## Background
A rental firm hires out ready-made pick-and-place cells to packers and assembly shops for weeks at a time. It needs a ceiling-mounted four-axis SCARA robot arm that leaves the conveyor and table below it free. Units are shipped often, set up by people of mixed skill, and sometimes driven into their end stops.

## Goals
- Reach 600 mm, vertical stroke 200 mm, payload up to 6 kg.
- Shoulder ±130° at 315°/s, elbow ±150° at 355°/s, tool roll ±360° at 2,000°/s, lift at 1,100 mm/s.
- Press downward with 350 N for short periods.
- Repeatability ±0.02 mm.
- Survive a full-speed run into any end stop with 6 kg, without damage to the structure.
- Hold the tool up when power fails, yet let one person free it by hand.
- Keep its axis positions for 12 months unplugged.
- Let a technician reach the drives in the moving head without disconnecting leads, and make wrong connections impossible.

## Constraints
- 500 units a year; works cost up to 4,500 euros without the control cabinet.
- Mass up to 32 kg, for a two-person lift.
- With the tool raised, its end hangs no more than 520 mm below the mounting face. Nothing may rise above that face.
- The cell frames offer two 8 mm dowels at opposite corners of a 120 × 160 mm rectangle. Four M10 bolts go in from below on its long sides, 90 and 110 mm from the front corners.
- Existing grippers clamp on a 20 mm h7 shaft over 25 mm, with a flat.
- The tool needs 15 signal lines on 15-pin D-sub sockets, and air tubes of 6, 6 and 4 mm.
- Existing cabinets supply 220 V servo power, 24 V and 5 V.
- Dry indoor halls, no wash-down. ISO 10218-1 applies.

**Design reasoning**

## What the brief loads

The shoulder and elbow axes are vertical, so their motors carry no weight, only inertia. With 6 kg and the 0.6 kg shaft at full reach, a 5.5 kg inner link and a 10.6 kg head (both estimated), the inertia about the shoulder is about 6.6 × 0.6² + 10.6 × 0.42² + 5.5 × 0.15² = 4.4 kg·m², and near 5 with the gear and rotor. Pressing with 350 N tilts the shoulder bearing with 350 × 0.6 = 210 N·m and the elbow bearing with 105 N·m. The worst case for the structure is a full-speed run into the shoulder's stop.

## Decisions

**1. The head rides on top of the inner link.** A head hung below it could pass under the shoulder. But base (166), gap (12), link (50), gap (12) and a 400 mm shaft then add up to 640 mm, against 520 allowed. With the head beside the base, the raised tool end hangs 467 mm below the mounting face. The price is a dead zone round the shoulder. Two equal links of 300 mm give the reach and fold to 2 × 300 × cos 75° = 155 mm.

**2. A pedestal makes the height that the shaft needs.** The raised shaft stands 326 mm above the inner link and the cable hose 347 mm, while the base ends at 178 mm. A hollow column, 105 mm behind the shoulder axis, lifts the mounting face to 393 mm and leaves the axis free for the cables. Base and pedestal are two castings, so that each has a room that opens wide at their joint.

**3. Strain wave gears at shoulder and elbow.** A planetary gear with 3 arcminutes of play would move the tool by 0.5 mm at 600 mm. Both joints use 80:1 sets.

| Axis | Motor | Motor speed | Gives | Needs |
|---|---|---|---|---|
| Shoulder | 400 W, 1.27 N·m | 4,200 rpm | 63 N·m rated, 137 peak | full speed in about 0.2 s at 137 N·m |
| Elbow | 200 W, 0.64 N·m | 4,733 rpm | 34 N·m rated, 74 peak | full speed in about 0.1 s at 74 N·m |
| Lift | 100 W, 0.32 N·m | 5,500 rpm | 150 N rated, 350 peak | 65 N to hold 6 kg |
| Roll | 100 W, 0.32 N·m | 5,000 rpm | 4.3 N·m rated, 12 peak | 2,000°/s |

The cost aim decides how these gears are bought: as bare component sets, with separate crossed roller bearings in our own turned housings, not as sealed units. Pressing loads the bearings with about 2 × 210 / 0.0643 = 6.5 kN at the shoulder (20.9 kN static) and 2 × 105 / 0.052 = 4.0 kN at the elbow (10.6 kN static).

**4. One shaft lifts and turns.** A 20 mm ball screw spline carries both motions. A separate screw and guide would need a second shaft in the head. With a 20 mm lead and a 36:60 belt, 1,100 mm/s is 5,500 rpm at the motor. Roll needs 15:1. In one stage a 16-tooth pulley would call for 240 teeth, 229 mm across, in a head about 139 mm wide. Two stages, 16:60 and 18:72, fit. Turning the spline nut alone would screw the shaft up or down, so the lift motor turns along. Both motors have spring-applied brakes, and one button on the head frees them.

**5. Stops that yield, then hold.** A fixed pin would meet the arm metal on metal. Instead a steel dog slides across the inner link between urethane buffers, 17 mm each way at the shoulder and 8 mm at the elbow. The shoulder's stop takes an estimated 77 J at about 12 kN. At the column this becomes about 1,050 N·m of twist. Eight M10 screws at 25 kN on a 68 mm circle hold 8 × 25,000 × 0.15 × 0.034 = 1,020 N·m by friction, and two 10 mm dowels take the rest. The lift ends on urethane rings, with a collar and a circlip at each end of the shaft.

**6. Cables go round the joints.** Gears with a hollow centre would cost more, so a 34.5 mm hose leaves the pedestal on the shoulder axis and comes down on the elbow axis. Each joint only twists its leads: 130° over 0.25 m is 520° a metre, and 150° is at worst about 550° a metre over 0.27 m. The leads are bought for 720°. All five in-line plugs differ in size or coding, so none fits another's receptacle.

**7. A cover that leaves the leads alone.** The cover is open to the rear and lifts off past the hose. A small rear cover shuts the gap. Dry halls allow a bare shaft without bellows.

## Making 500 a year

- **Base, pedestal, both links:** A356, sand cast and milled. Iron would weigh 2.7 times as much, and 500 a year does not carry die-casting tools. The process asks for 6 mm walls, 1 to 2° of draft and 3 mm of stock on milled faces.
- **Ceiling plate and its two edge bars:** 6061-T6, milled and sawn. The bars keep the plate's machined seat off the bench when it is laid down.
- **Drive housings, flanges, clamp rings:** C45, turned. Motor flanges, shaft housings and the idler housing are turned from 6061-T6.
- **Stop dogs and stop block:** 42CrMo4, milled.
- **Brackets, panels, keepers, lids:** laser-cut sheet, bent where needed.
- **Cover, rear cover, cap, frame:** moulded PC-ABS, because windows, lips and seams then need no trimming. The cover's wall is 3 mm.
- **Bought:** motors, gear sets, bearings, ball screw spline, pulleys, belts, seals, hose and connectors.

## Assembly and service

1. Build each strain wave drive on the bench, grease it and add its motor.
2. Fit stop block, elbow drive, spline nut, idler, roll motor, the shaft with its screw nut, lift motor and belts to the outer link. Brackets slide in slots to tension the belts.
3. Make the harness on the bench and tie it to the user panel.
4. Push the shoulder drive into the base from below, then add the pedestal.
5. Screw on the inner link with its stops, then the head.
6. Tie the harness with both joints at zero, connect it, and close the connector plate and covers.
7. Screw the ceiling plate to the column from above.

The encoder cell changes through a door in the connector plate.

## Check against the brief

- **Reach, stroke, joint speeds:** met: 600 mm, 200 mm with 1 mm to spare at each end, and the speed of each axis by itself. Lift and roll at full speed together can ask 5,500 + 333 × 60 / 36 = 6,055 rpm of the lift motor; that is to be tested, and as such motors usually end at 6,000 rpm, its pulley needs more than 36 teeth unless the maker allows more.
- **Payload 6 kg:** met for lift force, 65 N of 150 N rated; the arm's stiffness is to be tested.
- **Joint ranges:** shoulder and roll met. Elbow missed in part: with the shoulder more than about 48° to one side, the head meets the base before 150°, so the controller must limit it there. Whether its cells can spare that corner is a question for the rental firm; the full range would take a new shape of base, pedestal and column.
- **350 N press:** met for short periods; it takes about 0.74 N·m, 2.3 times the motor's rating. The elbow bearing keeps a static factor of about 2.5, less than the 3 usual in service: its maker must agree to that, or the elbow needs a larger bearing.
- **Repeatability:** to be tested.
- **Stop crash:** to be tested. The estimate puts 16 kN on the shoulder bearing and 9 kN on the elbow's, under their static ratings but with little margin; the elbow gear sees about 117 N·m of the 127 it bears in a collision. Each of the lift's rings takes an estimated 13 J at about 9 kN; how hard that tilts the elbow bearing, 300 mm away, must still be worked out: a steady 0.9 kN there already reaches its static rating, so the rings may have to be softer. The shoulder dog goes solid only about half a degree before the hose's elbow fitting reaches the column. With the shoulder near the middle of its range the target is missed: an elbow crash above some 40 % of full speed carries the cover against the base, so the controller must slow the elbow there. An ordinary limit can fail with the control, so this one and the limit on the elbow's range must be safety-rated and leave the elbow room to brake; whether the existing cabinets can do that is to be checked.
- **Tool held, freed by hand:** holding is met by two spring-applied brakes, freeing by the button on the head. The lift's brake must hold 65 × 0.02 / (2π) × 36 / 60 = 0.12 N·m; brakes of this size usually hold about 0.3. With the cabinet's 24 V dead the button alone would do nothing, so a battery pack comes in the box and is kept at the cell. One person puts its plug into the brake socket in place of the cabinet's, switches the pack on, holds the tool and presses the button. Eight lithium AA cells feed a converter with a steady 24 V output: 8 × 1.5 V × 3 Ah = 36 Wh, and the two brakes draw 24 V × 0.6 A = 14.4 W, so they last well over an hour after losses. They need no charging, and the pack's switch keeps the converter from draining them while it waits. The pack is not among the model's parts yet and still to be tried.
- **12 months unplugged:** met by calculation: 2,400 mAh / 0.2 mA = 12,000 h, 16 months from a new cell. Time unplugged adds up, so a used cell must be changed before long storage.
- **Access without disconnecting:** met for the arm's own leads, on the bench or in an open frame; the tool's lines pass through the cover's window and must be unplugged first. Under a closed ceiling it is missed: the cover must rise about 150 mm, and its cap then passes the mounting face. Cover and cap must be split lengthwise into halves that come off sideways, past hose and tool lines, at the cost of new moulds.
- **Wrong connections:** met for the in-line plugs; missed for the motors in the head, whose own plugs are alike, and for the two 6 mm air tubes. Each motor plug needs a coding of its own, the two 6 mm air lines need couplings that don't fit each other, and the plugs on the two circuit boards still need codings.
- **Height:** met, 467 mm; the hose stays 46 mm under the mounting face.
- **Mass:** estimated at 25 kg, to be weighed.
- **Frame:** met for the places of the four bolts and the two dowels. One dowel enters a round hole in the ceiling plate, the other, 200 mm away, a slot that points at the first and is 1 mm longer than wide. Two round holes would leave hardly any room for scatter between frames; the slot allows 0.5 mm either way. The bolts' own slots are 12 mm wide, so an 18 mm washer bears on only some 43 mm²: at 25 kN that is 580 MPa, too much for 6061-T6. A steel strip under each pair of heads must spread it; the model has none yet.
- **Gripper:** met for diameter (20 mm), free length (31 mm against 25) and flat; the h7 tolerance must be agreed with the shaft's supplier.
- **Signals, air, supply:** met: 15 lines between 15-pin D-subs, tubes of 6, 6 and 4 mm, and only 220, 24 and 5 V.
- **ISO 10218-1:** to be assessed.
- **Cost:** not costed; the parts must be priced against the 4,500 euros before release. Bare gear sets, solid-shaft gears with an outside hose, and sand castings serve it.

## To do next

The model that follows has none of the changes in points 1 to 5 yet; all six points hold up its release.

1. Add the brake battery to the parts and try it with the cabinet off.
2. Choose the plugs and air couplings.
3. Redraw the cover and its cap.
4. Settle the elbow's range and its two safety-rated limits.
5. Add the steel strips under the ceiling bolts, and settle the lift's motor pulley and rings and the elbow's bearing.
6. Price the parts.

design.py (build123d, millimetres) builds the pieces and their assembly, and ends with product, the parts list, where each made piece names the folder of its shop programs. Its other words: bodies: what moves as one, the first standing still; joins: how the copies of a body hold; joints: a tree, each at 0 in the pose drawn; stops: copies that meet at the end of a range; loops: pins that close a linkage; couples: gears, screws, belts and cables; cables: drawn only; order: each copy with the way it comes from, and how far; show: about six seconds of the product at work; stands: false if it is held, hung or bolted down; mounted: what a wall, door or bench holds; yearly: how many are made in a year; spec: the ratings, loads, sizes and flows of such a product; drives: what moves each axis; tools: tool points with their payload; unit: two parts of one bought reducer or screw. Part 1 of 4:

FILE: design.py
"""Ceiling-mounted four-axis SCARA robot: 600 mm reach, 200 mm stroke, 6 kg."""

import math
from functools import cache
from typing import NamedTuple

from build123d import *


# Heights count from the top face of the inner link. In both links x runs outward from the link's own axis.

# Axes
LINK_LEVEL = 81  # top of the inner link above the end of the quill
INNER_LENGTH = 300
OUTER_LENGTH = 300
SHOULDER_ANGLE = -37.5
ELBOW_ANGLE = 40
SHOULDER_RANGE = 130
ELBOW_RANGE = 150
ROLL_RANGE = 360
STROKE = 200
STROKE_ABOVE = 7  # the part of the stroke that is left upward
STROKE_OVERRUN = 1  # from each end of the stroke to its bumper
SHOULDER_OVERRUN, ELBOW_OVERRUN = 1, 0.5  # degrees from each end of the range to its stop
JOINT_GAP = 12  # from the inner link up to the base and to the outer link
RUNNING_GAP = 2

# Shop sizes
PITCH = {3: 0.5, 4: 0.7, 5: 0.8, 6: 1, 8: 1.25, 10: 1.5, 32: 1.5}  # ISO metric threads
CLEAR = {3: 3.4, 4: 4.5, 5: 5.5, 6: 6.6, 8: 9, 10: 11}  # ISO 273 medium
CAP_HEAD = {3: (5.5, 2.5), 4: (7, 3), 5: (8.5, 4), 6: (10, 5), 8: (13, 6), 10: (16, 8)}  # ISO 4762: diameter, key
BUTTON_HEAD = {3: (5.7, 1.65, 2), 4: (7.6, 2.2, 2.5), 5: (9.5, 2.75, 3)}  # ISO 7380: diameter, height, key
SUNK_HEAD = (4, 9, 2.5)  # ISO 10642: thread, diameter, key
COUNTERBORE = {3: 6, 4: 8, 5: 10, 6: 11, 10: 18}
WASHER = {4: (4.3, 9, 0.8), 5: (5.3, 15, 1), 6: (6.4, 12, 1.6), 8: (8.4, 15, 1.6)}  # ISO 7089, 7093, 7089 and 7092
LINK_WASHER = (5.3, 10, 1)  # ISO 7089
END_WASHER = (5.5, 20, 2)
EARTH_WASHER, TERMINAL_T = (4.3, 8, 0.5), 0.8  # DIN 6798 A, under each ring terminal; drawn without its teeth
FIT = 0.03  # a spigot is so much smaller than its bore
PRESS = 0.04
TIGHT = 0.02  # a hole that holds a dowel is so much smaller
BEARING_TIGHT = 0.008  # J7
PILOT_PLAY = 0.12  # of a spigot in a casting or a plate
SHEET_PLAY = 0.2
LEAD_IN = 0.5
EDGE_BREAK = 0.5  # on cut edges that a hand meets
DOWEL_FLOAT = 1  # the second dowel of a pair stands in a slot that points at the first and is so much longer than wide
SHEET, PANEL_T, BRACKET_T = 2.5, 3, 4
BOARD, BOARD_CORNER = 1.6, 2
WALL = 6  # of the castings
CAST_FILLET = 3
STOCK = 3  # on the machined faces of a casting
DRAFT = 1  # outside of castings and covers
POCKET_DRAFT = 2
SKIN = 3  # wall of the cover
SHUT_OFF = 3  # lean of an edge along which the halves of a mould shut on each other

# Base
BASE_HALF = 68.5  # half the width, at the joint face
BASE_NOSE_Y = 3  # centre of the round front
BASE_REAR = 155
BASE_TOP = 178
BASE_FLOOR = 8
BARREL_D = 115  # the round housing of the shoulder drive, at its lower end
BARREL_SEAT = 26  # height of the ring that carries the drive
SKIRT_Y = 33  # where the slanted edge of the skirt meets the bottom
SKIRT_ANGLE, SKIRT_EDGE = 49, 3
FLANGE_HALF = 83
FLANGE_FRONT = -26
FLANGE_REAR = 163
FLANGE_T = 12
FLANGE_CORNER = 7
FLANGE_BOLTS = [(s * 76, y) for y in (-15, 145) for s in (1, -1)]
BOLT_ROOM_D = 18  # the scallops in the sides, under the heads of those bolts
FLANGE_DOWELS = [(s * 76, 65) for s in (1, -1)]
DOWEL_D, DOWEL_L = 6, 14
PIN_D, PIN_L, PIN_HELD = 4, 12, 7  # ISO 8734 dowels of the drives, and the depth to which they are pressed in
PRY_SLOT = (62, 4, 3)  # width, height, depth
WINDOW = (92, 120, 8)  # behind the connector plate: width, height, corner
WINDOW_Z = 91
STOP_RADIUS, STOP_ANGLE = 101, 147  # the shoulder's stop screws, from straight ahead
STOP_SCREW, STOP_SCREW_L, STOP_THREAD = 10, 20, 22.5  # they are of grade 12.9 and shear at 42 kN
STOP_BOSS = (26, 31)  # the casting round those screws: diameter, depth
EARTH_PAD, EARTH_PAD_X, EARTH_PAD_TOP = (36, 19, 5), -49, 61  # it stands on the floor behind the window: width, depth, corner
EARTH_PAD_DEPTH, BASE_EARTHS = 19, [(39, -52), (39, -38)]  # its bare face and its two screws, as seen in the window

# Pedestal and ceiling plate
DECK = 286
DECK_T = 7
PEDESTAL_NOSE = (-26, 39)  # centre and radius of the round front, on the flange
PEDESTAL_HALF = 65.5  # at the rear
RIDGE_Y, SLOPE_ANGLE = 43, 31
TURRET_NOSE = (-15, 32)
TURRET_HALF = 36
TURRET_T = 12
COLUMN_Y, COLUMN_D, COLUMN_TOP = 105, 88, 373
COLUMN_T = 30
COLUMN_NECK = 40
COLUMN_SPIGOT = (50, 3)
# A run into the shoulder's stop twists the top of the column with 1050 N m and tilts it with 900. Eight screws of grade 10.9, tightened to 25 kN each,
# hold 1020 N m by friction and two hardened dowels 1200 more; the tilt takes 7 kN off the worst screw's clamp.
COLUMN_PCD, COLUMN_PLACES = 68, 10
COLUMN_SCREW, COLUMN_SCREW_L, COLUMN_THREAD = 10, 30, 23
COLUMN_DOWEL, COLUMN_DOWEL_HELD = (10, 30), 16  # ISO 8734, and the depth to which it is pressed in
PLATE_HALF, PLATE_FRONT, PLATE_REAR, PLATE_T, PLATE_CORNER = 82, -29, 165, 15, 4
PLATE_EDGE = 2
PLATE_BOSS = (5, 4)  # it meets the column: height, radius of its blend
PLATE_NOTCH = (37, 50)  # half its width, its end
PLATE_SLOT = (60, 90, 12, 36)  # x, y, width, length; each takes two M10 bolts with ISO 7092 washers, from below into the ceiling
CEILING_DOWELS, CEILING_DOWEL = [(60, -10), (-60, 150)], (8, 9)  # an H7 hole and a slot for the dowels of the ceiling: diameter, depth
RAIL = (12, 184, 10)
RAIL_Y = 68
RAIL_PITCH = 160

# Inner link
INNER_R = (69.5, 51.5)  # at the shoulder and at the elbow, at the lower edge
INNER_H = 50
INNER_DECK = 8
INNER_PAD = 14  # under the output flanges
RIB = 4
RIB_RECESS = 7
CROSS_RIBS = (92, 131, 182)
RIB_BOSSES, RIB_BOSS_D = (CROSS_RIBS[0], 242, INNER_LENGTH), 13
WELL_D = 126  # the well under the shoulder
WELL_STEP_D = 129
LID_D, LID_PCD, LID_BOSS_D = 128, 114, 11
CLAMP_SEAT = (16, 5)  # under the bearing flanges the casting is screwed down to be machined: diameter and depth of the drilled seats
ZERO_MARK = (2, 6)  # width, height
STOP_BLOCK, STOP_BLOCK_X = (26, 10), 64  # the lug under the outer link: length, width; its middle
STOP_BLEND, STOP_CORNER = (10, 5, 10), 2.5  # toward the bearing flange: length, flare, radius
STOP_FOOT, STOP_FOOT_SCREWS = (56, 9), (-23, -13, 13, 23)  # the lug passes through the floor and is screwed down inside: width, thickness
STOP_PLAY = 0.1


class Stop(NamedTuple):
    """A dog of tempered steel that slides across the inner link between two urethane buffers: the places of the dog and of its head, its top, its travel each way, the length of a buffer."""
    x: float
    head_x: float
    top: float
    travel: float
    buffer_l: float


# The stops lie in pockets in the top of the inner link
# At full speed with 6 kg the shoulder's takes 77 J in 16 mm: 12 kN, 24 MPa in the buffer, 16 kN on a bearing of 20.9 static, 105 N m on the gear.
# The elbow's takes 23 J in 7 mm: 8 kN, 13 MPa, 9 kN on a bearing of 10.6 static, 117 N m on a gear that bears 127 in a collision.
# Either holds its drive's peak torque within 3 degrees of the range. Beside the base the head has less room than the elbow's range and buffer,
# so there the controller keeps it off the base and slows it.
SHOULDER_STOP, ELBOW_STOP = Stop(98, 98, 9, 17, 45), Stop(222, 233, 7, 8, 28)
BUFFER, BUFFER_PRELOAD = (30, 15), 0.3  # width, height
BUFFER_ROOM = (40, 20)  # into which it bulges
DOG_L, DOG_RUNNER, DOG_CORNER, DOG_PLAY = 66, 6, 4, 0.2  # a runner on each side of the buffers keeps the dog from tipping
DOG_HEAD, DOG_EDGE = 14, 1
DOG_FLANK = 27  # the faces of the elbow's dog lie flat on the lug half way through its travel
KEEPER, KEEPER_WINDOW_PLAY = (80, 104, 8), 1  # the plate that holds a dog down: width, length, corner
KEEPER_SCREWS = [(s * 31.5, y) for s in (1, -1) for y in (-42, -14, 14, 42)]


class Plan(NamedTuple):
    """An outline of six tangent arcs: round rear, widest place, round nose."""
    rear_r: float
    widest_x: float
    half: float
    nose_x: float
    nose_r: float


# Outer link
OUTER_PLAN = Plan(58, 100, 69, 311, 56.5)
OUTER_TOP = 48
OUTER_FLOOR = 17
LEDGE_TOP = 24  # the ledges that carry the brackets
LEDGE_Y, LEDGE_X = 33, (72, 264)
USER_HOLES = [(x, s * y) for x, y in ((87, 59), (113, 59), (232, 45), (255, 45)) for s in (1, -1)]

# Cover
FRAME_T, FRAME_LIP, FRAME_PROUD = 3, 2, 0.5
REAR_LIP_X = -8  # from here back a second lip stands outside the covers
COVER_PLAN = Plan(48, 100, 60.5, 317, 50.5)
COVER_BOTTOM = OUTER_TOP + FRAME_T
COVER_TOP = 190
COVER_EDGE = 10
CREASE = ((315, COVER_BOTTOM - 1), (313, 95), (308, 130), (299, 160), (289, 178), (275, COVER_TOP + 1))  # x and z of the step from the flanks to the tower
CREASE_BEVEL = 14
TOWER_X, TOWER_A, TOWER_B = 298, 62, 48
TOWER_DRAFT = 1.6
SEAM_Z, SEAM_ANGLE = 219, 15
CAP_ROWS = ((0, 60, 44), (6, 58.5, 42), (13, 54, 37), (19, 47, 30), (22, 41, 25))  # height, half length, half width
CAP_WALL = 2.5
CAP_BOSSES = [(36, 0), (-36, 12), (-36, -12)]
CAP_BOSS_D, CAP_PILOT_D = 5.6, 2.4
COLLAR_WAY = 41  # the upper collar and the head of its screw dive into the tower
COVER_WINDOW = (115, 116, 76, 10)  # over the user panel: x, length, width, corner
COVER_PORT_D = 50  # round the conduit's coupling
REAR_GAP = (20, 140)  # the cover is open to the rear, and lifts off past the conduit: from the elbow axis to each edge, direction of that edge
REAR_LAP, SEAM_PLAY = 3.5, 0.1  # the rear cover shuts that gap, with a tongue under each edge
COVER_SCREWS = [(x, s * y) for x, y in ((28, 35), (183, 20)) for s in (1, -1)]
REAR_COVER_SCREW = (-30.5, 0)
COVER_GATE, REAR_COVER_GATE, CAP_GATE = (COVER_PLAN.widest_x, -COVER_PLAN.half), (-COVER_PLAN.rear_r, 0), (-CAP_ROWS[0][1], 0)  # each under the rim, at its outer edge
GATE_LAP, GATE_POCKET = 2, (8, 0.8)  # how far a gate reaches under the rim; width and depth of the pocket that takes its vestige

# Quill: ball screw spline 20 x 20
QUILL_D, QUILL_BORE, QUILL_L, QUILL_END = 20, 14, 400, -LINK_LEVEL
SCREW_LEAD = 20
HELIX_FROM, HELIX_TURNS = 105, 15
TRACK_R, TRACK_DEPTH = 1.6, 1
TOOL_FLAT = (10, 10, 1)  # from the end, length, depth
COLLAR_D, COLLAR_H, COLLAR_SLIT = 32, 10, 1
COLLAR_SCREW = (13.3, 3.5)  # from the axis, from the slit
NUT_D, NUT_RING_D, NUT_RING_L = 43.5, 56, 21  # both nuts turn in bearing rings of one size
NUT_FLANGE_D, NUT_FLANGE_T, NUT_FLANGE_PCD, NUT_PCD = 72, 7, 64, 33
SPLINE_NUT = (-15, 41)  # lower and upper end
SCREW_NUT = (58, 99)
BELL_D, BELL_TOP, BELL_T, BELL_FOOT = 82, 93, 10, 5  # the bracket of the screw nut
BELL_GATE = (70, 72)  # width and top of the belts' way
BELL_LAND_X = -18  # beside that way the wall ends in a land
BUMPER_SEAT_T = 5  # a plate on the fixed ring of the screw nut's bearing, clear of the turning nut
NUT_BUMPER_Z = BELL_TOP + NUT_FLANGE_T + BUMPER_SEAT_T
BUMPER = (22, 32, 6)  # urethane, one in the nose and one on that plate: bore, outside, height; each takes 13 J with about 9 kN
NOSE_BOTTOM, NOSE_D, NOSE_WAIST, NOSE_FLARE_D = -30, 55, (58.5, 2, 10), 76
NOSE_EDGE = 2
NOSE_LUG = (14, 5, 37, 50)  # width, height, inner and outer diameter
NOSE_LIP = (24, 7)  # over the bumper: bore, height
NOSE_ROOM_D = 47
TRAVEL = (STROKE_ABOVE - STROKE - STROKE_OVERRUN, STROKE_ABOVE + STROKE_OVERRUN)  # from bumper to bumper
COLLARS_Z = (NOSE_BOTTOM - TRAVEL[1] - COLLAR_H, NUT_BUMPER_Z + BUMPER[2] - TRAVEL[0])
CIRCLIP_GROOVE, CIRCLIP_T = (19, 1.3), 1.2  # DIN 471 20 x 1.2, behind each collar; it bears 17 kN
CIRCLIP_BACK, CIRCLIP_LUG, CIRCLIP_GAP, CIRCLIP_HOLE = 2.6, 4, 3.6, 2
NOSE_PIN_Z, DIMPLE_DEPTH = -21, 1.5  # a pointed pin through the nose finds a dimple in the quill, at the top of the stroke and at zero roll
NOSE_FLANGE_D, NOSE_FLANGE_T, NOSE_PCD, BELL_PCD = 98, 4, 86, 90


class Belt(NamedTuple):
    """A 3GT stage: teeth of the small and the large pulley and of the belt; width; height of its middle."""
    small: int
    large: int
    teeth: int
    width: float
    z: float


# Belt drives
BELT_PITCH, BELT_BACK, BELT_LAND = 3, 0.8, 0.38
BELT_TOOTH = ((0.35, 1.15), (0.65, 0.94), (0.88, 0.55), (1.1, 0))
GROOVE_PLAY = 0.02  # the round 3GT teeth and grooves are drawn with seven flats
LIFT_BELT = Belt(36, 60, 100, 9, 60.5)
ROLL_BELT = Belt(18, 72, 150, 15, 45)
MOTOR_BELT = Belt(16, 60, 78, 9, 25)
PULLEY_PLAY, PULLEY_FLANGE, PULLEY_HUB, PULLEY_HUB_WALL = 2, 1, 7, 4
PULLEY_RIM = 1.5  # the flange under a large pulley stands so far out of its teeth
PULLEY_BORE, SET_SCREW, SET_SCREW_ANGLE = 22, 4, 45
IDLER_D, IDLER_SEAT_D, IDLER_SHOULDER, IDLER_SPACER = 10, 12, 16, (10.2, 14)
IDLER_BEARING = (10, 26, 8, 15.1)  # 6000: bore, outside, width, inner ring
IDLER_HOUSING_D, IDLER_HOUSING_L, IDLER_WEB_D = 34, 28, 22
IDLER_SHORT = 0.5  # the shaft ends under its upper bearing's face, so that the end screw clamps rings, spacer and pulley
IDLER_FLANGE_D, IDLER_FLANGE_T, IDLER_PCD = 50, 5, 42
SHAFT_FLAT = 0.5
HAT_SPAN, HAT_FOOT, HAT_SCREW_Y = 34, 54, 48  # half widths of the three brackets
HAT_SCREW_X, HAT_SLIDE = 16, 4
HAT_TOPS = {"roll": 47, "idler": 67, "lift": 72}
POST_AF, POST_STUD = 8, 7
POSTS = [(x, s * 39) for x in (46, 183) for s in (1, -1)]


class Servo(NamedTuple):
    frame: float
    length: float
    flange_t: float
    pilot: float
    pilot_l: float
    pcd: float
    screw: int
    shaft: float
    shaft_l: float
    brake_l: float
    encoder_l: float


# AC servo motors with 60 and 40 mm flanges
SERVO_400 = Servo(60, 91, 7.5, 50, 3, 70, 5, 14, 30, 0, 20)
SERVO_200 = SERVO_400._replace(length=72.5)
SERVO_100 = Servo(40, 112, 5, 30, 2.5, 46, 4, 8, 25, 34, 20)
SERVO_COLLAR = 1  # the shaft's shoulder stands out of the pilot
SERVO_PLUG = (10, 12, 16)  # depth, width, height
KEY = (5, 16, 3)  # DIN 6885: section, length, depth in the shaft


class Drive(NamedTuple):
    """A strain wave joint. Its heights count from the face that carries the inner link."""
    servo: Servo
    ratio: int
    spline_d: float  # cup component set
    spline_w: float
    spline_pcd: float
    teeth_d: float
    cup_l: float
    boss_d: float
    boss_bore: float
    boss_pcd: float
    screw: int
    bearing: tuple  # crossed rollers: bore, outside, width, rollers' circle, roller
    seal: tuple  # shaft, outside, width
    housing_d: float
    housing_pcd: float
    flange_d: float
    flange_pcd: float
    flange_screws: int
    housing_turn: float  # to the first screw of the housing's foot, which lies between the flange's
    link_pcd: float
    link_screws: int
    link_screw: int
    link_pilot: float
    o_ring: float
    adapter_t: float  # where the wave generator doesn't pass the motor's pilot


# Shoulder and elbow drives
SHOULDER = Drive(SERVO_400, 80, 85, 10, 75, 63.5, 21.8, 40, 20, 30, 4, (50, 80, 13, 64.3, 4.9), (60, 75, 8), 96, 88, BARREL_D, 105, 12, 22.5, 50, 16, 4, 30, 67, 9)
ELBOW = Drive(SERVO_200, 80, 70, 7.5, 62, 50.8, 21.3, 32, 16, 24, 3, (40, 65, 10, 52, 3.8), (48, 62, 8), 82, 73.5, 100, 90, 8, 0, 38, 8, 5, 20, 54, 0)
BEARING_Z = 16
PRESSER_GAP = 0.2  # under the housing: the bearing flange presses on the outer ring alone, which may be up to 0.12 narrow
CLAMP_T, CLAMP_WALL, CLAMP_PITCH, CLAMP_RELIEF = 5, 6, 1, (1.5, 1.6)  # the clamp ring is a nut; relief: under the thread's diameter, width
CLAMP_PIN = (2.5, 2)  # holes for its pin spanner: diameter, depth
SEAT_SHORT, CUP_LIFT, CUP_WASHER_T = 0.5, 1, 2.5  # the inner ring's seat ends under its face; the flexspline stands over the clamp ring
SHIM_T = 0.2  # a diamond-coated shim under the flexspline: the eight screws then hold 320 and 145 N m
LINK_PIN_RADIUS = 19
ADAPTER_SPIGOT, ADAPTER_PCD = (62, 4), 85
SPLINE_RECESS, FLANGE_SKIRT, LINK_SPIGOT, CUP_CLEARANCE = 4, 3, 3, 1
MOTOR_LIFT = 30.5  # from the seat of the circular spline to the motor
SEAL_DEPTH = 8.3
O_RING_CORD, O_RING_GROOVE = 1, (1.5, 0.75)
O_RING_CORNER = 1.25  # the chamfer that squeezes the ring on the bearing flange's spigot
PILOT_CORNER = 1.4  # the chamfers that squeeze the rings on the motors' pilots and the adapter's spigot

# Conduit NW 29 with swivel fittings
CONDUIT_D, CONDUIT_BORE = 34.5, 29
FITTING_BORE, FITTING_THREAD, FITTING_THREAD_L, FITTING_AF, FITTING_H, FITTING_MOUTH = 27, 32, 7, 41, 6, 2
ELBOW_BEND, ELBOW_TUBE_D, SWIVEL_GAP = 25, 38, 0.3
SWIVEL_COLLAR, LOCK_NUT_T = (35, 1.5, 4.5), 4  # collar: diameter, from, to
SOCKET_D, SOCKET_X, SOCKET_DEPTH = 46, (36, 74), 24
COUPLING_D, COUPLING_TOP = 40, 232
CONDUIT_CATCH = (12, 2, 0.5)  # the fittings' clips lie in a corrugation: from the end, width, depth
CONDUIT_RISE = (95, 178, 330)  # where the rise begins and ends, and its height
CONDUIT_BENDS = (150, 300, 95)
BUNDLE_RADIUS = 7.5  # eight leads lie round a ninth
BUNDLE_Y, TIE_Z = 72, 66  # the tie low in the base, in front of the window
BUNDLE_SWEEP = ((0, BUNDLE_Y, 90), (-8, BUNDLE_Y, 198), (0, 0, 239))  # from there the leads rise in one open S to the pedestal's port
BUNDLE_BENDS, BUNDLE_SHIFT = (300, 60, 60, 30), 2.5  # the last bend is in the conduit's elbow; in the coupling the leads lie to the rear
LEAD_BEND, MOVING_BEND = 3.3, 5  # in diameters: where a lead lies still, and where it twists
ANCHOR_X, ANCHOR_FOOT, ANCHOR_W, ANCHOR_TAIL, ANCHOR_SCREW_X = 11, 60, 34, 7, 54
TIE_NECK, TIE_NOTCH, TIE_STRAP, ANCHOR_PITCH = 14, 6, (3.6, 1.2), 18
TIE_DROP = BASE_TOP - TIE_Z
ANCHOR_H = TIE_DROP + ANCHOR_TAIL
TIE_HEAD = (4.6, 6.4, 6.2)
SADDLE_X, SADDLE, SADDLE_FLOOR, SADDLE_BRIDGE = 64, (14, 22, 13), 4, 2  # under the user panel, for the tie in the head
LEAD_LEVELS, LEADS_WIDTH = (162.5, 168), 31  # there the leads lie in two layers
LEAD_PLACES = {"air 2": 0, "air 1": 45, "lift": 90, "elbow": 135, "roll": 180, "trunk": -135, "control": -90, "air 3": -45}  # from the inside of the conduit's elbow
LEAD_LANES = {"control": (-10.5, 1), "trunk": (-5, 1), "roll": (1, 1), "elbow": (7, 1), "lift": (12.5, 1),  # y and layer in the head's tie
              "air 3": (-12, 0), "user": (-4, 0), "air 2": (4, 0), "air 1": (12, 0)}
LANES_FROM = 48  # the leads run side by side from this x in the head


class Plug(NamedTuple):
    """An in-line pair in the base: width, depth and length; the place of its coding rib across the width; where it stands."""
    size: tuple
    rib: float
    at: tuple


# No plug fits another's receptacle: the 220 V ones are square and have three codings, the 24 V one is flat.
PLUGS = {"elbow": Plug((10, 10, 32), -3, (47, 77)), "lift": Plug((10, 10, 32), 0, (45, 58)), "roll": Plug((10, 10, 32), 3, (43, 96)),
         "control": Plug((14, 6, 22), 0, (-42, 84)), "user": Plug((16, 12, 28), 0, (-43, 62))}
PLUG_FOOT, PLUG_RIB, PLUG_WAY = 72, 1.5, 22  # they go in through the window so far from its middle

# User panel on the head
PANEL_REAR_R, PANEL_HALF, PANEL_FRONT, PANEL_CORNER = 35, 45, 191, 6
LAMP_AT, BUTTON_AT, HEAD_DSUB_AT = (68, -28), (94, -28), (140, 0)
PANEL_SHOULDER_X, PANEL_HOLE = 40, 12.2
HEAD_AIR = ((162, 23), (162, 0), (162, -23))
AIR_TUBES = (6, 4, 6)
AIR_THREAD = {4: 12, 6: 14}
AIR_DEPTH = 22
DSUB_CUTOUT, DSUB_PITCH, DSUB_DEPTH = (27.5, 11), 33.3, 11  # D-sub 15, shell A
JACK_SCREW = (4.75, 5.5, 4.5)  # across flats, height, stud
HEAD_EARTH_AT = (27, -43)
BRAKE_BOARD = (54, 66)
BRAKE_BOARD_HOLES = [(x, y) for x in (-21, 21) for y in (-22, 22)]
BRAKE_BOARD_LIFT = 40
BRAKE_PLUGS = {"control": (-21, -8), "trunk": (-12, 0), "elbow encoder": (-12, 23), "roll encoder": (-3, 23), "lift encoder": (-3, -4),
               "roll brake": (-12, -26), "lift brake": (10, 26), "lamp": (-3, -26), "button": (6, -25)}


class Socket(NamedTuple):
    """A round panel socket: diameters of its thread, flange and barrel; its nut across flats; its pins' diameter, and their circles as radius and count."""
    thread: float
    flange: float
    barrel: float
    nut: float
    pin: float
    circles: tuple


# Connector plate at the rear of the base
REAR_PLATE = (114, 140, 4)
REAR_SCREWS = [(u, v) for u in (-51, 51) for v in (-60, 0, 60)]
POWER = Socket(32, 39, 31, 36, 1.5, ((11, 12), (4.5, 5)))
SIGNAL = Socket(25, 32, 24, 30, 1.2, ((7.5, 8), (3.7, 4)))
BRAKES = Socket(16, 20, 15, 19, 1, ((3, 5),))
SOCKETS = {POWER: (-22, -38), SIGNAL: (25, -41), BRAKES: (28, 12)}
BASE_DSUB_AT, EARTH_AT = (-18, 11), (38, -6)
BASE_AIR = ((-30, -7), (-6, -7), (18, -7))
SOCKET_PITCH, SOCKET_INSIDE, SOCKET_FLANGE_T, SOCKET_OUT, SOCKET_NUT_T = 1.5, 16, 3, 14, 5
BATTERY_V, BATTERY_WINDOW, DOOR, DOOR_PITCH, TRAY_PITCH = 38, (60, 20), (80, 26, 3), 70, 30
ENCODER_BOARD = (86, 40)
ENCODER_BOARD_HOLES = [(u, v) for u in (-38, 38) for v in (-16, 16)]
ENCODER_BOARD_LIFT, CLINCH_D = 20, 4.2
ENCODER_PLUGS = {"controller": (-20, -12), "trunk": (6, -12), "shoulder encoder": (-20, 11), "battery": (28, 6)}
CELL = (14.3, 50.3)  # AA
CELL_TRAY = (57, 17, 14.5, 3.5)  # length, width, height, floor

UP = (Align.CENTER, Align.CENTER, Align.MIN)
DOWN = (Align.CENTER, Align.CENTER, Align.MAX)


def tan(degrees):
    return math.tan(math.radians(degrees))


def polar(radius, degrees, centre=(0, 0)):
    return centre[0] + radius * math.cos(math.radians(degrees)), centre[1] + radius * math.sin(math.radians(degrees))


def circle_of(pcd, count, first=0, centre=(0, 0)):
    return [polar(pcd / 2, first + k * 360 / count, centre) for k in range(count)]


def flange_screws(j):
    """They leave both sides of the flange free for its zero marks."""
    return circle_of(j.flange_pcd, j.flange_screws, 180 / j.flange_screws)


def link_screws(j, centre=(0, 0)):
    return circle_of(j.link_pcd, j.link_screws, 180 / j.link_screws, centre)


def flange_pin(j, centre=(0, 0)):
    """The dowel between housing and bearing flange lies half way between two screws."""
    return polar(j.housing_pcd / 2, j.housing_turn - 22.5, centre)


def above(z):
    return Plane.XY.offset(z)


def below(z):
    return Plane((0, 0, z), x_dir=(1, 0, 0), z_dir=(0, 0, -1))


class Holes(NamedTuple):
    """Like holes in one face. spots: their centres on that face; side: the way it looks; depth: of the thread, if tapped."""
    spots: list
    side: tuple
    d: float
    depth: float
    kind: str = "drilled"  # or tapped, reamed, countersunk
    through: bool = True
    head: tuple = (0, 0)  # counterbore or countersink: diameter, depth

    def places(self, lift=0):
        """Where screws stand, so far above the seat of their heads."""
        sunk = 0 if self.kind == "countersunk" else self.head[1]
        return [Plane(spot, z_dir=self.side).location * Pos(0, 0, lift - sunk) for spot in self.spots]


def holes(face, spots, d, depth, kind="drilled", through=True, head=(0, 0)):
    """face: a height with the way it looks (+1 or -1), or a plane."""
    if isinstance(face, Plane):
        return Holes([tuple(face.from_local_coords(s)) for s in spots], tuple(face.z_dir), d, depth, kind, through, head)
    return Holes([(*s, face[0]) for s in spots], (0, 0, face[1]), d, depth, kind, through, head)


def tapped(face, spots, m, depth, through=False):
    return holes(face, spots, m, depth, "tapped", through)


def counterbored(face, spots, m, depth, sunk=None):
    return holes(face, spots, CLEAR[m], depth, head=(COUNTERBORE[m], sunk or m + 0.5))


def drill(*patterns):
    """Cuts the holes in the piece that is being built."""
    for h in patterns:
        with Locations(*[Plane(spot, z_dir=h.side).location for spot in h.spots]):
            Cylinder(h.d / 2, h.depth, align=DOWN, mode=Mode.SUBTRACT)
            if h.kind == "tapped" and not h.through:
                Cylinder((h.d - PITCH[h.d]) / 2, h.depth + 2 * PITCH[h.d], align=DOWN, mode=Mode.SUBTRACT)
            if h.kind == "countersunk":
                Cone(h.d / 2, h.head[0] / 2, (h.head[0] - h.d) / 2, align=DOWN, mode=Mode.SUBTRACT)
            elif h.head[0]:
                Cylinder(h.head[0] / 2, h.head[1], align=DOWN, mode=Mode.SUBTRACT)


def dowel_slot(h, along=(1, 0, 0)):
    """The outline of the slot that takes the place of that dowel hole; along: the line on which both dowels stand."""
    with BuildSketch(Plane(h.spots[0], x_dir=along, z_dir=h.side)) as outline:
        SlotCenterToCenter(DOWEL_FLOAT, h.d + FIT)
    return outline.sketch


def cut_dowel_slot(h):
    """Cuts it, with its lead-in, in the piece that is being built."""
    inward = -Vector(h.side)
    extrude(dowel_slot(h), h.depth, dir=inward, mode=Mode.SUBTRACT)
    extrude(Face(dowel_slot(h).wire().offset_2d(LEAD_IN)), LEAD_IN, dir=inward, taper=45, mode=Mode.SUBTRACT)


def half_section(*corners):
    """The outline of a round piece from its corners (diameter, z); a third number chamfers that corner, or rounds it if negative."""
    with BuildSketch() as outline:
        with BuildLine():
            Polyline(*[(c[0] / 2, c[1]) for c in corners], close=True)
        make_face()
        for d, z, size in [c for c in corners if len(c) == 3]:
            corner = outline.vertices().sort_by_distance((d / 2, z, 0))[0]
            chamfer(corner, size) if size > 0 else fillet(corner, -size)
    return Plane.XZ * outline.sketch


def ring_profile(bore, outside, z0, z1, edge=LEAD_IN):
    return (bore, z0, edge), (outside, z0, edge), (outside, z1, edge), (bore, z1, edge)


def drafted(outline, z0, z1, angle, edge=0):
    """A body that narrows from its outline at z0 toward z1, where its edge is rounded."""
    with BuildPart() as body:
        extrude(above(z0) * outline, abs(z1 - z0), dir=(0, 0, math.copysign(1, z1 - z0)), taper=angle)
        if edge:
            fillet(body.edges().group_by(Axis.Z)[-1 if z1 > z0 else 0], edge)
    return body.part


def disc(d, centre=(0, 0)):
    with BuildSketch() as outline:
        with Locations(centre):
            Circle(d / 2)
    return outline.sketch


def stations(corners, radii):
    """Point and heading at both ends of each bend of a run."""
    points = [Vector(c) for c in corners]
    radii = radii if isinstance(radii, tuple) else (radii,) * len(points)
    run = [(points[0], (points[1] - points[0]).normalized())]
    for a, b, c, radius in zip(points, points[1:], points[2:], radii):
        into, out = (b - a).normalized(), (c - b).normalized()
        reach = radius * tan(into.get_angle(out) / 2)
        run += [(b - into * reach, into), (b + out * reach, out)]
    run.append((points[-1], (points[-1] - points[-2]).normalized()))
    return [s for s, after in zip(run, [*run[1:], None]) if not after or (s[0] - after[0]).length > 0.5]


# ---------------------------------------------------------------- base, pedestal, ceiling plate

REAR_FACE = Plane((0, BASE_REAR, WINDOW_Z), x_dir=(-1, 0, 0), z_dir=(0, 1, 0))
FLANGE_UNDER = BASE_TOP - FLANGE_T
FLANGE_OVER = BASE_TOP + FLANGE_T
PLATE_UNDER = COLUMN_TOP + PLATE_BOSS[0]
PLATE_TOP = PLATE_UNDER + PLATE_T
STOPS = [polar(STOP_RADIUS, s * STOP_ANGLE - 90) for s in (1, -1)]


def wedge(nose_y, nose_r, half, rear, corner):
    """A round front with straight flanks that run to a square rear."""
    lean = math.degrees(math.atan2(half, rear - nose_y) - math.asin(nose_r / math.hypot(half, rear - nose_y)))
    x, y = polar(nose_r, -lean, (0, nose_y))
    with BuildSketch() as outline:
        with BuildLine():
            ThreePointArc((-x, y), (0, nose_y - nose_r), (x, y))
            Polyline((x, y), (half, rear), (-half, rear), (-x, y))
        make_face()
        fillet(outline.vertices().group_by(Axis.Y)[-1], corner)
    return outline.sketch


def flange_outline():
    rise = FLANGE_FRONT - BASE_NOSE_Y
    x, y = polar(BASE_HALF, math.degrees(math.atan2(rise, FLANGE_HALF) - math.acos(BASE_HALF / math.hypot(rise, FLANGE_HALF))), (0, BASE_NOSE_Y))
    with BuildSketch() as outline:
        with BuildLine():
            ThreePointArc((-x, y), (0, BASE_NOSE_Y - BASE_HALF), (x, y))
            Polyline((x, y), (FLANGE_HALF, FLANGE_FRONT), (FLANGE_HALF, FLANGE_REAR), (-FLANGE_HALF, FLANGE_REAR), (-FLANGE_HALF, FLANGE_FRONT), (-x, y))
        make_face()
        fillet([v for v in outline.vertices() if abs(v.X) > FLANGE_HALF - 1], FLANGE_CORNER)
    return outline.sketch


def skirt_plane(inset=0):
    return Plane((0, SKIRT_Y, JOINT_GAP), x_dir=(1, 0, 0), z_dir=(0, tan(SKIRT_ANGLE), 1)).offset(inset)


@cache
def base_skin(stock=0):
    """The outside of the base; with stock, its bottom and its rear are still to be machined."""
    bottom, rear = JOINT_GAP - stock, BASE_REAR + STOCK + (BASE_TOP - JOINT_GAP) * tan(DRAFT)
    with BuildPart() as skin:
        add(drafted(wedge(BASE_NOSE_Y, BASE_HALF, BASE_HALF, rear, FLANGE_CORNER), BASE_TOP, bottom, DRAFT))
        split(bisect_by=skirt_plane(), keep=Keep.TOP)
        fillet([edge for edge in skin.faces().filter_by(skirt_plane())[0].edges() if edge.center().Z > bottom + 1], SKIRT_EDGE)
        with Locations(*[(*spot, bottom) for spot in FLANGE_BOLTS]):
            Cylinder(BOLT_ROOM_D / 2, BASE_TOP, align=UP, mode=Mode.SUBTRACT)
        with Locations((0, 0, bottom)):
            Cone(BARREL_D / 2 - stock * tan(DRAFT), BARREL_D / 2 + (FLANGE_UNDER - JOINT_GAP) * tan(DRAFT), FLANGE_UNDER - bottom, align=UP)
        if not stock:
            split(bisect_by=REAR_FACE, keep=Keep.BOTTOM)
        add(drafted(flange_outline(), BASE_TOP, FLANGE_UNDER, DRAFT))
    return skin.part


@cache
def base_room(top=BASE_TOP):
    floor, seat, widen = JOINT_GAP + BASE_FLOOR, JOINT_GAP + BARREL_SEAT, (top - BASE_TOP) * tan(DRAFT)
    half = BASE_HALF - WALL + widen
    with BuildSketch() as pad:
        with Locations((EARTH_PAD_X, BASE_REAR - EARTH_PAD_DEPTH + STOCK)):
            RectangleRounded(*EARTH_PAD, align=(Align.CENTER, Align.MAX))
    with BuildPart() as room:
        add(drafted(wedge(BASE_NOSE_Y, half, half, BASE_REAR - WALL + widen, 2 * CAST_FILLET), top, floor, DRAFT, CAST_FILLET))
        split(bisect_by=skirt_plane(WALL), keep=Keep.TOP)
        add(drafted(disc(BARREL_D + 1), JOINT_GAP, seat, DRAFT), mode=Mode.SUBTRACT)
        add([drafted(disc(STOP_BOSS[0], spot), JOINT_GAP, JOINT_GAP + STOP_BOSS[1], POCKET_DRAFT, CAST_FILLET) for spot in STOPS], mode=Mode.SUBTRACT)
        add(drafted(pad.sketch, JOINT_GAP, EARTH_PAD_TOP, DRAFT, 2), mode=Mode.SUBTRACT)
        with Locations((0, 0, seat)):
            Cone(BARREL_D / 2 - WALL, BARREL_D / 2 - WALL + (FLANGE_UNDER - seat) * tan(DRAFT), FLANGE_UNDER - seat, align=UP)
    return room.part


BASE_BOLT_HOLES = holes((BASE_TOP, 1), FLANGE_BOLTS, CLEAR[8], FLANGE_T)
BASE_DOWEL_HOLES = holes((BASE_TOP, 1), FLANGE_DOWELS, DOWEL_D - TIGHT, FLANGE_T, "reamed")
BASE_DRIVE_HOLES = tapped((JOINT_GAP, -1), flange_screws(SHOULDER), 4, 12)
BASE_STOP_HOLES = tapped((JOINT_GAP, -1), STOPS, STOP_SCREW, STOP_THREAD)
BASE_REAR_HOLES = tapped(REAR_FACE, REAR_SCREWS, 4, WALL + 6, True)
BASE_EARTH_HOLES = tapped(REAR_FACE.offset(-EARTH_PAD_DEPTH), BASE_EARTHS, 4, 8.5)


def make_base():
    """The cut edges round its bottom and its rear face are broken by EDGE_BREAK on the mill; they are drawn square"""
    with BuildPart() as base:
        add(base_skin())
        add(base_room(), mode=Mode.SUBTRACT)
        with Locations((0, 0, JOINT_GAP)):  # seat of the shoulder drive
            Cylinder(SHOULDER.housing_d / 2, BARREL_SEAT, align=UP, mode=Mode.SUBTRACT)
            Cone(SHOULDER.housing_d / 2 + LEAD_IN, SHOULDER.housing_d / 2, LEAD_IN, align=UP, mode=Mode.SUBTRACT)
        with BuildSketch(REAR_FACE):
            RectangleRounded(*WINDOW)
        extrude(amount=-EARTH_PAD_DEPTH, mode=Mode.SUBTRACT)
        with BuildSketch(above(BASE_TOP)):  # pry slot in the joint face
            with Locations((0, -BASE_HALF)):
                Rectangle(PRY_SLOT[0], BASE_HALF)
            with Locations((0, BASE_NOSE_Y)):
                Circle(BASE_HALF - PRY_SLOT[2], mode=Mode.SUBTRACT)
        extrude(amount=-PRY_SLOT[1], mode=Mode.SUBTRACT)
        drill(BASE_BOLT_HOLES, BASE_DOWEL_HOLES, BASE_DRIVE_HOLES, BASE_STOP_HOLES, BASE_REAR_HOLES, BASE_EARTH_HOLES)
    return base.part


def slope_plane(inset=0):
    return Plane((0, RIDGE_Y, DECK), x_dir=(1, 0, 0), z_dir=(0, -tan(SLOPE_ANGLE), 1)).offset(-inset)


def pedestal_body(inset, bottom, deck, turret_top, column_top):
    """Sloped housing, turret and column; with an inset, the room in them."""
    low, turret = (FLANGE_OVER - bottom) * tan(DRAFT) - inset, (DECK - bottom) * tan(DRAFT) - inset
    edge = CAST_FILLET if inset else 0
    with BuildPart() as body:
        add(drafted(wedge(PEDESTAL_NOSE[0], PEDESTAL_NOSE[1] + low, PEDESTAL_HALF + low, BASE_REAR + 2 + low, FLANGE_CORNER), bottom, deck, DRAFT, edge or 2))
        split(bisect_by=slope_plane(inset), keep=Keep.BOTTOM)
        add(drafted(wedge(TURRET_NOSE[0], TURRET_NOSE[1] + turret, TURRET_HALF + turret, RIDGE_Y + 2 * WALL, FLANGE_CORNER), bottom, turret_top, DRAFT, edge))
        add(drafted(disc(COLUMN_D - 2 * inset + 2 * (COLUMN_TOP - FLANGE_OVER) * tan(DRAFT), (0, COLUMN_Y)), FLANGE_OVER, column_top, DRAFT, edge and 2))
    return body.part


@cache
def pedestal_skin():
    with BuildPart() as skin:
        add(pedestal_body(0, FLANGE_OVER, DECK, DECK, COLUMN_TOP))
        with Locations((0, 0, BASE_TOP)):
            Box(3 * FLANGE_HALF, 3 * FLANGE_REAR, FLANGE_T, align=UP)
        for z in (FLANGE_OVER, DECK):
            fillet([edge for face in skin.faces().filter_by(Plane.XY) if abs(face.center().Z - z) < 0.01 for wire in face.inner_wires() for edge in wire.edges()], CAST_FILLET)
        add(drafted(flange_outline(), BASE_TOP, COLUMN_TOP, DRAFT), mode=Mode.INTERSECT)
    return skin.part


@cache
def pedestal_room(bottom=BASE_TOP):
    return pedestal_body(WALL, bottom, DECK - DECK_T, DECK - TURRET_T, COLUMN_TOP - COLUMN_T)


COLUMN_BOLTS = [spot for k, spot in enumerate(circle_of(COLUMN_PCD, COLUMN_PLACES, 0, (0, COLUMN_Y))) if k % (COLUMN_PLACES // 2)]
COLUMN_DOWELS = circle_of(COLUMN_PCD, 2, 0, (0, COLUMN_Y))  # in the two places that are left
ANCHOR_SCREWS = [(ANCHOR_SCREW_X, BUNDLE_Y + s * ANCHOR_PITCH / 2) for s in (1, -1)]
PEDESTAL_BOLT_HOLES = tapped((BASE_TOP, -1), FLANGE_BOLTS, 8, FLANGE_T, True)
PEDESTAL_DOWEL_HOLE, PEDESTAL_DOWEL_SLOT = [holes((BASE_TOP, -1), [spot], DOWEL_D, DOWEL_L / 2 + 1, "reamed", False) for spot in FLANGE_DOWELS]
PEDESTAL_ANCHOR_HOLES = tapped((BASE_TOP, -1), ANCHOR_SCREWS, 4, 7)
PEDESTAL_EARTH_HOLE = tapped((BASE_TOP, -1), [(-ANCHOR_SCREW_X, BUNDLE_Y)], 4, 8.5)
COLUMN_HOLES = tapped((COLUMN_TOP, 1), COLUMN_BOLTS, COLUMN_SCREW, COLUMN_THREAD)
COLUMN_DOWEL_HOLES = holes((COLUMN_TOP, 1), COLUMN_DOWELS, COLUMN_DOWEL[0] - TIGHT, COLUMN_DOWEL_HELD, "reamed", False)
TURRET_HOLE = tapped((DECK, 1), [(0, 0)], FITTING_THREAD, TURRET_T, True)


def make_pedestal():
    with BuildPart() as pedestal:
        add(pedestal_skin())
        add(pedestal_room(), mode=Mode.SUBTRACT)
        with Locations((0, COLUMN_Y, COLUMN_TOP)):  # spigot for the ceiling plate, and the neck that carried the core
            Cylinder((COLUMN_SPIGOT[0] - 2 * PILOT_PLAY) / 2, COLUMN_SPIGOT[1], align=UP)
            chamfer(pedestal.edges().group_by(Axis.Z)[-1], LEAD_IN)
            Cylinder(COLUMN_NECK / 2, 2 * COLUMN_T, mode=Mode.SUBTRACT)
        drill(PEDESTAL_BOLT_HOLES, PEDESTAL_DOWEL_HOLE, PEDESTAL_ANCHOR_HOLES, PEDESTAL_EARTH_HOLE, COLUMN_HOLES, COLUMN_DOWEL_HOLES, TURRET_HOLE)
        cut_dowel_slot(PEDESTAL_DOWEL_SLOT)
    return pedestal.part


RAIL_X = PLATE_HALF - RAIL[0] / 2
RAIL_HOLES = holes((0, -1), [(0, s * RAIL_PITCH / 2) for s in (1, -1)], CLEAR[6], RAIL[2])
PLATE_RAIL_HOLES = tapped((PLATE_UNDER, -1), [(s * RAIL_X, RAIL_Y + y) for s in (1, -1) for _, y, _ in RAIL_HOLES.spots], 6, PLATE_T - 2 * PITCH[6])
PLATE_COLUMN_HOLES = counterbored((PLATE_TOP, 1), COLUMN_BOLTS, COLUMN_SCREW, PLATE_TOP - COLUMN_TOP)
PLATE_DOWEL_HOLE, PLATE_DOWEL_SLOT = [holes((COLUMN_TOP, -1), [spot], COLUMN_DOWEL[0], COLUMN_DOWEL[1] - COLUMN_DOWEL_HELD + 1, "reamed", False) for spot in COLUMN_DOWELS]
PLATE_CEILING_HOLE, PLATE_CEILING_SLOT = [holes((PLATE_TOP, 1), [spot], *CEILING_DOWEL, "reamed", False) for spot in CEILING_DOWELS]


def ceiling_plate_outline():
    with BuildSketch() as outline:
        with Locations((0, PLATE_FRONT)):
            Rectangle(2 * PLATE_HALF, PLATE_REAR - PLATE_FRONT, align=(Align.CENTER, Align.MIN))
            Rectangle(2 * PLATE_NOTCH[0], PLATE_NOTCH[1] - PLATE_FRONT, align=(Align.CENTER, Align.MIN), mode=Mode.SUBTRACT)
        fillet(outline.vertices(), PLATE_CORNER)
        with Locations(*[(s * PLATE_SLOT[0], PLATE_SLOT[1]) for s in (1, -1)]):
            RectangleRounded(*PLATE_SLOT[2:], 2, mode=Mode.SUBTRACT)
    return outline.sketch


def make_ceiling_plate():
    with BuildPart() as plate:
        extrude(above(PLATE_UNDER) * ceiling_plate_outline(), PLATE_T)
        fillet([edge for face in plate.faces().filter_by(Plane.XY) for edge in face.outer_wire().edges()], PLATE_EDGE)
        chamfer([edge for face in plate.faces().filter_by(Plane.XY) for slot in face.inner_wires() for edge in slot.edges()], EDGE_BREAK)
        with Locations((0, COLUMN_Y, COLUMN_TOP)):
            Cylinder(COLUMN_D / 2, PLATE_BOSS[0], align=UP)
            fillet(plate.edges().filter_by(GeomType.CIRCLE).group_by(Axis.Z)[1].sort_by(SortBy.RADIUS)[-1], PLATE_BOSS[1])
            chamfer(plate.faces().sort_by(Axis.Z)[0].edges(), EDGE_BREAK)
            Cylinder(COLUMN_SPIGOT[0] / 2, COLUMN_SPIGOT[1] + 1, align=UP, mode=Mode.SUBTRACT)
            Cone(COLUMN_SPIGOT[0] / 2 + LEAD_IN, COLUMN_SPIGOT[0] / 2, LEAD_IN, align=UP, mode=Mode.SUBTRACT)
        drill(PLATE_RAIL_HOLES, PLATE_COLUMN_HOLES, PLATE_DOWEL_HOLE, PLATE_CEILING_HOLE)
        cut_dowel_slot(PLATE_DOWEL_SLOT)
        along = Vector(PLATE_CEILING_SLOT.spots[0]) - Vector(PLATE_CEILING_HOLE.spots[0])
        extrude(dowel_slot(PLATE_CEILING_SLOT, along), CEILING_DOWEL[1], dir=(0, 0, -1), mode=Mode.SUBTRACT)
        with Locations(*PLATE_COLUMN_HOLES.spots):
            Cone(COUNTERBORE[COLUMN_SCREW] / 2, COUNTERBORE[COLUMN_SCREW] / 2 + EDGE_BREAK, EDGE_BREAK, align=DOWN, mode=Mode.SUBTRACT)
    return plate.part


def make_rail():
    with BuildPart() as rail:
        Box(*RAIL, align=UP)
        drill(RAIL_HOLES)
    return rail.part


# ---------------------------------------------------------------- inner link

ELBOW_AT = (INNER_LENGTH, 0)
RIB_FOOT = RIB_RECESS - INNER_H
LID_SEAT = RIB_FOOT + 2
JOINTS = {SHOULDER: (0, 0), ELBOW: ELBOW_AT}
LINK_STOPS = (SHOULDER_STOP, ELBOW_STOP)
POCKET_W, POCKET_FLOOR = BUFFER_ROOM[0] + 2 * DOG_RUNNER, -BRACKET_T - BUFFER_ROOM[1]
DOG_DECK = -BRACKET_T - DOG_PLAY


def inner_outline(inset=0):
    big, small = INNER_R[0] - inset, INNER_R[1] - inset
    lean = math.degrees(math.acos((big - small) / INNER_LENGTH))
    with BuildSketch() as outline:
        with BuildLine():
            ThreePointArc(polar(big, lean), (-big, 0), polar(big, -lean))
            Line(polar(big, -lean), polar(small, -lean, ELBOW_AT))
            ThreePointArc(polar(small, -lean, ELBOW_AT), polar(small, 0, ELBOW_AT), polar(small, lean, ELBOW_AT))
            Line(polar(small, lean, ELBOW_AT), polar(big, lean))
        make_face()
    return outline.sketch


def rounded_cells(cells, radius):
    """Each face of the sketch with its corners rounded."""
    return [Face(face.outer_wire().offset_2d(-radius).offset_2d(radius)) for face in cells.faces()]

def inner_cells():
    """The pockets between the ribs, at the ribs' lower edge: the span, the well under the shoulder, the four under the elbow."""
    inside, ring, node = WALL - 1, INNER_R[1] - WALL, INNER_LENGTH - INNER_R[1] + RIB
    with BuildSketch() as span:
        add(inner_outline(inside))
        with Locations((INNER_LENGTH / 2, 0)):
            Rectangle(INNER_LENGTH - 30, 4 * INNER_R[0], mode=Mode.INTERSECT)
            Rectangle(INNER_LENGTH, RIB, mode=Mode.SUBTRACT)
        Circle(INNER_R[0] - 1, mode=Mode.SUBTRACT)
        with Locations(ELBOW_AT):
            Circle(ring + RIB, mode=Mode.SUBTRACT)
        with Locations(*[(x, 0) for x in CROSS_RIBS]):
            Rectangle(RIB, 4 * INNER_R[0], mode=Mode.SUBTRACT)
        with Locations(Location((node, 0), 135), Location((node, 0), -135)):
            Rectangle(2 * INNER_R[0], RIB, align=(Align.MIN, Align.CENTER), mode=Mode.SUBTRACT)
    with BuildSketch() as well:
        Circle(WELL_D / 2)
        with PolarLocations((LID_PCD - LID_BOSS_D) / 2, 3):
            SlotOverall(3 * LID_BOSS_D, LID_BOSS_D, align=(Align.MIN, Align.CENTER), mode=Mode.SUBTRACT)
    with BuildSketch() as quarters:
        with Locations(ELBOW_AT):
            Circle(ring)
            for angle in (45, -45):
                Rectangle(4 * ring, RIB, rotation=angle, mode=Mode.SUBTRACT)
    return [rounded_cells(cells.sketch, CAST_FILLET + 2) for cells in (span, well, quarters)]


@cache
def inner_casting(stock=0):
    span, well, quarters = inner_cells()
    roofs = [-INNER_DECK if CROSS_RIBS[1] < cell.center().X < CROSS_RIBS[2] else POCKET_FLOOR - WALL for cell in span]  # lower under the pockets of the stops
    with BuildPart() as link:
        add(drafted(inner_outline(-(INNER_H + stock) * tan(DRAFT)), stock, -INNER_H, DRAFT))
        add(drafted(inner_outline(RIB), -INNER_H, RIB_FOOT, POCKET_DRAFT), mode=Mode.SUBTRACT)
        add([drafted(cell, RIB_FOOT, roof, POCKET_DRAFT, CAST_FILLET) for cell, roof in zip(span, roofs)], mode=Mode.SUBTRACT)
        add([drafted(cell, RIB_FOOT, -INNER_PAD, POCKET_DRAFT, CAST_FILLET) for cell in well + quarters], mode=Mode.SUBTRACT)
        add([drafted(disc(RIB_BOSS_D + 2 * (INNER_H - RIB_RECESS) * tan(POCKET_DRAFT), (x, 0)), -1, RIB_FOOT, POCKET_DRAFT) for x in RIB_BOSSES])
    return link.part


def stop_pocket(stop):
    """Width, length and corner."""
    return POCKET_W, DOG_L + 2 * stop.travel, DOG_CORNER


KEEPER_SEAT = (KEEPER[0] + 2 * SHEET_PLAY, KEEPER[1] + 2 * SHEET_PLAY, KEEPER[2])
BUFFER_HOLES = tapped((-BRACKET_T, 1), [(stop.x + x, y) for stop in LINK_STOPS for x, y in KEEPER_SCREWS], 4, 9.5)
LINK_HOLES = {j: holes((-INNER_PAD, -1), link_screws(j, at), CLEAR[j.link_screw], INNER_PAD, head=(seat, 2))
              for (j, at), seat in zip(JOINTS.items(), (COUNTERBORE[4], LINK_WASHER[1] + 1))}
LINK_PIN_HOLES = holes((0, 1), [(x + LINK_PIN_RADIUS, y) for x, y in JOINTS.values()], PIN_D, PIN_L - PIN_HELD + 1, "reamed", False)
# With a joint at zero, a pin passes from below through the link into the dowel hole of the bearing flange
MASTERING_HOLES = holes((0, 1), [flange_pin(j, at) for j, at in JOINTS.items()], PIN_D, INNER_PAD, "reamed")
CLAMP_HOLES = holes((0, 1), [(x, s * (j.link_pcd / 2 + CLAMP_SEAT[0])) for j, (x, _) in JOINTS.items() for s in (1, -1)], CLEAR[5], INNER_PAD, head=CLAMP_SEAT)
LID_SCREWS = circle_of(LID_PCD, 3)
LID_HOLES = tapped((LID_SEAT, -1), LID_SCREWS, 3, 7)
ZERO_MARKS = [(x, s * (r + INNER_H * tan(DRAFT))) for x, r in zip((0, INNER_LENGTH), INNER_R) for s in (1, -1)]


def make_inner_link():
    with BuildPart() as link:
        add(inner_casting())
        chamfer(link.faces().sort_by(Axis.Z)[-1].edges(), EDGE_BREAK)
        with Locations((0, 0, LID_SEAT)):
            Cylinder(WELL_STEP_D / 2, RIB_RECESS, align=DOWN, mode=Mode.SUBTRACT)
        for joint, at in JOINTS.items():  # pilots of the output flanges
            with Locations(at):
                Cylinder(joint.link_pilot / 2, LINK_SPIGOT + 1, align=DOWN, mode=Mode.SUBTRACT)
                Cone(joint.link_pilot / 2, joint.link_pilot / 2 + LEAD_IN, LEAD_IN, align=DOWN, mode=Mode.SUBTRACT)
        for stop in LINK_STOPS:
            for sizes, floor in ((KEEPER_SEAT, -BRACKET_T), (stop_pocket(stop), POCKET_FLOOR)):
                with BuildSketch():
                    with Locations((stop.x, 0)):
                        RectangleRounded(*sizes)
                extrude(amount=floor, mode=Mode.SUBTRACT)
        with Locations(*ZERO_MARKS):
            Cylinder(ZERO_MARK[0] / 2, ZERO_MARK[1], align=DOWN, mode=Mode.SUBTRACT)
        for pattern in LINK_HOLES.values():  # the counterbores clear the fillets at the ribs' roots
            with Locations(*pattern.spots):
                Cylinder(pattern.head[0] / 2, INNER_H, align=DOWN, mode=Mode.SUBTRACT)
        with Locations(*CLAMP_HOLES.places()):
            Cone(0, CLAMP_SEAT[0] / 2, CLAMP_SEAT[0] / 2 * tan(31), align=DOWN, mode=Mode.SUBTRACT)
        drill(CLAMP_HOLES, BUFFER_HOLES, LID_HOLES, LINK_PIN_HOLES, MASTERING_HOLES, *LINK_HOLES.values())
    return link.part


def make_link_lid():
    with BuildPart() as lid:
        Cylinder(LID_D / 2, SHEET, align=UP)
        with Locations(*LID_SCREWS):
            Hole(CLEAR[3] / 2)
    return lid.part


def dog_web(stop):
    """From the middle of the dog to the seat of a buffer."""
    return DOG_L / 2 + stop.travel - stop.buffer_l + BUFFER_PRELOAD


def dog_head(stop):
    """What the stop screws or the lug meet, about the middle of the dog."""
    rear, front = stop.head_x - stop.x - DOG_HEAD / 2, stop.head_x - stop.x + DOG_HEAD / 2
    if stop == SHOULDER_STOP:
        half = round(polar(STOP_RADIUS, STOP_ANGLE - SHOULDER_RANGE - SHOULDER_OVERRUN)[1] - CAP_HEAD[STOP_SCREW][0] / 2, 1)
        side = [(rear, half), (front, half)]
    else:
        lean, wide = 180 - ELBOW_RANGE - ELBOW_OVERRUN, DOG_L / 2
        half = round((INNER_LENGTH - stop.x - front) * tan(lean) - STOP_BLOCK[1] / 2 / math.cos(math.radians(lean)), 1)
        side = [(rear, wide), (front - (wide - half) / tan(DOG_FLANK), wide), (front, half)]
    with BuildSketch() as outline:
        Polygon(*[(x, -y) for x, y in side], *side[::-1], align=None)
        fillet(outline.vertices(), DOG_EDGE)
    return outline.sketch


def dog_sole(stop):
    """Two runners and the web between the buffers."""
    with BuildSketch() as outline:
        RectangleRounded(POCKET_W - DOG_PLAY, DOG_L, DOG_CORNER)
        with GridLocations(0, DOG_L + 2 * dog_web(stop), 1, 2):
            RectangleRounded(BUFFER_ROOM[0], DOG_L, DOG_CORNER, mode=Mode.SUBTRACT)
    return outline.sketch


def make_stop_dog(stop):
    with BuildPart() as dog:
        extrude(above(POCKET_FLOOR) * dog_sole(stop), DOG_DECK - POCKET_FLOOR)
        extrude(above(DOG_DECK) * dog_head(stop), stop.top - DOG_DECK)
    return dog.part


@cache
def make_buffer(stop):
    with BuildPart() as buffer:
        Box(BUFFER[0], stop.buffer_l, BUFFER[1])
    return buffer.part


KEEPER_HOLES = holes((BRACKET_T, 1), KEEPER_SCREWS, CLEAR[4], BRACKET_T, "countersunk", head=(SUNK_HEAD[1], 0))


def keeper_outline(stop):
    sweep = dog_head(stop).bounding_box().size.Y + 2 * stop.travel
    with BuildSketch() as outline:
        RectangleRounded(*KEEPER)
        with Locations((stop.head_x - stop.x, 0)):
            RectangleRounded(DOG_HEAD + 2 * KEEPER_WINDOW_PLAY, round(sweep) + 2 * KEEPER_WINDOW_PLAY, DOG_EDGE + KEEPER_WINDOW_PLAY, mode=Mode.SUBTRACT)
    return outline.sketch


def make_keeper(stop):
    with BuildPart() as keeper:
        extrude(keeper_outline(stop), BRACKET_T)
        drill(KEEPER_HOLES)
    return keeper.part


STOP_BLOCK_TOP = LEDGE_TOP + STOP_FOOT[1]
STOP_BLOCK_HOLES = holes((STOP_BLOCK_TOP, 1), [(STOP_BLOCK_X, y) for y in STOP_FOOT_SCREWS], CLEAR[5], STOP_FOOT[1])
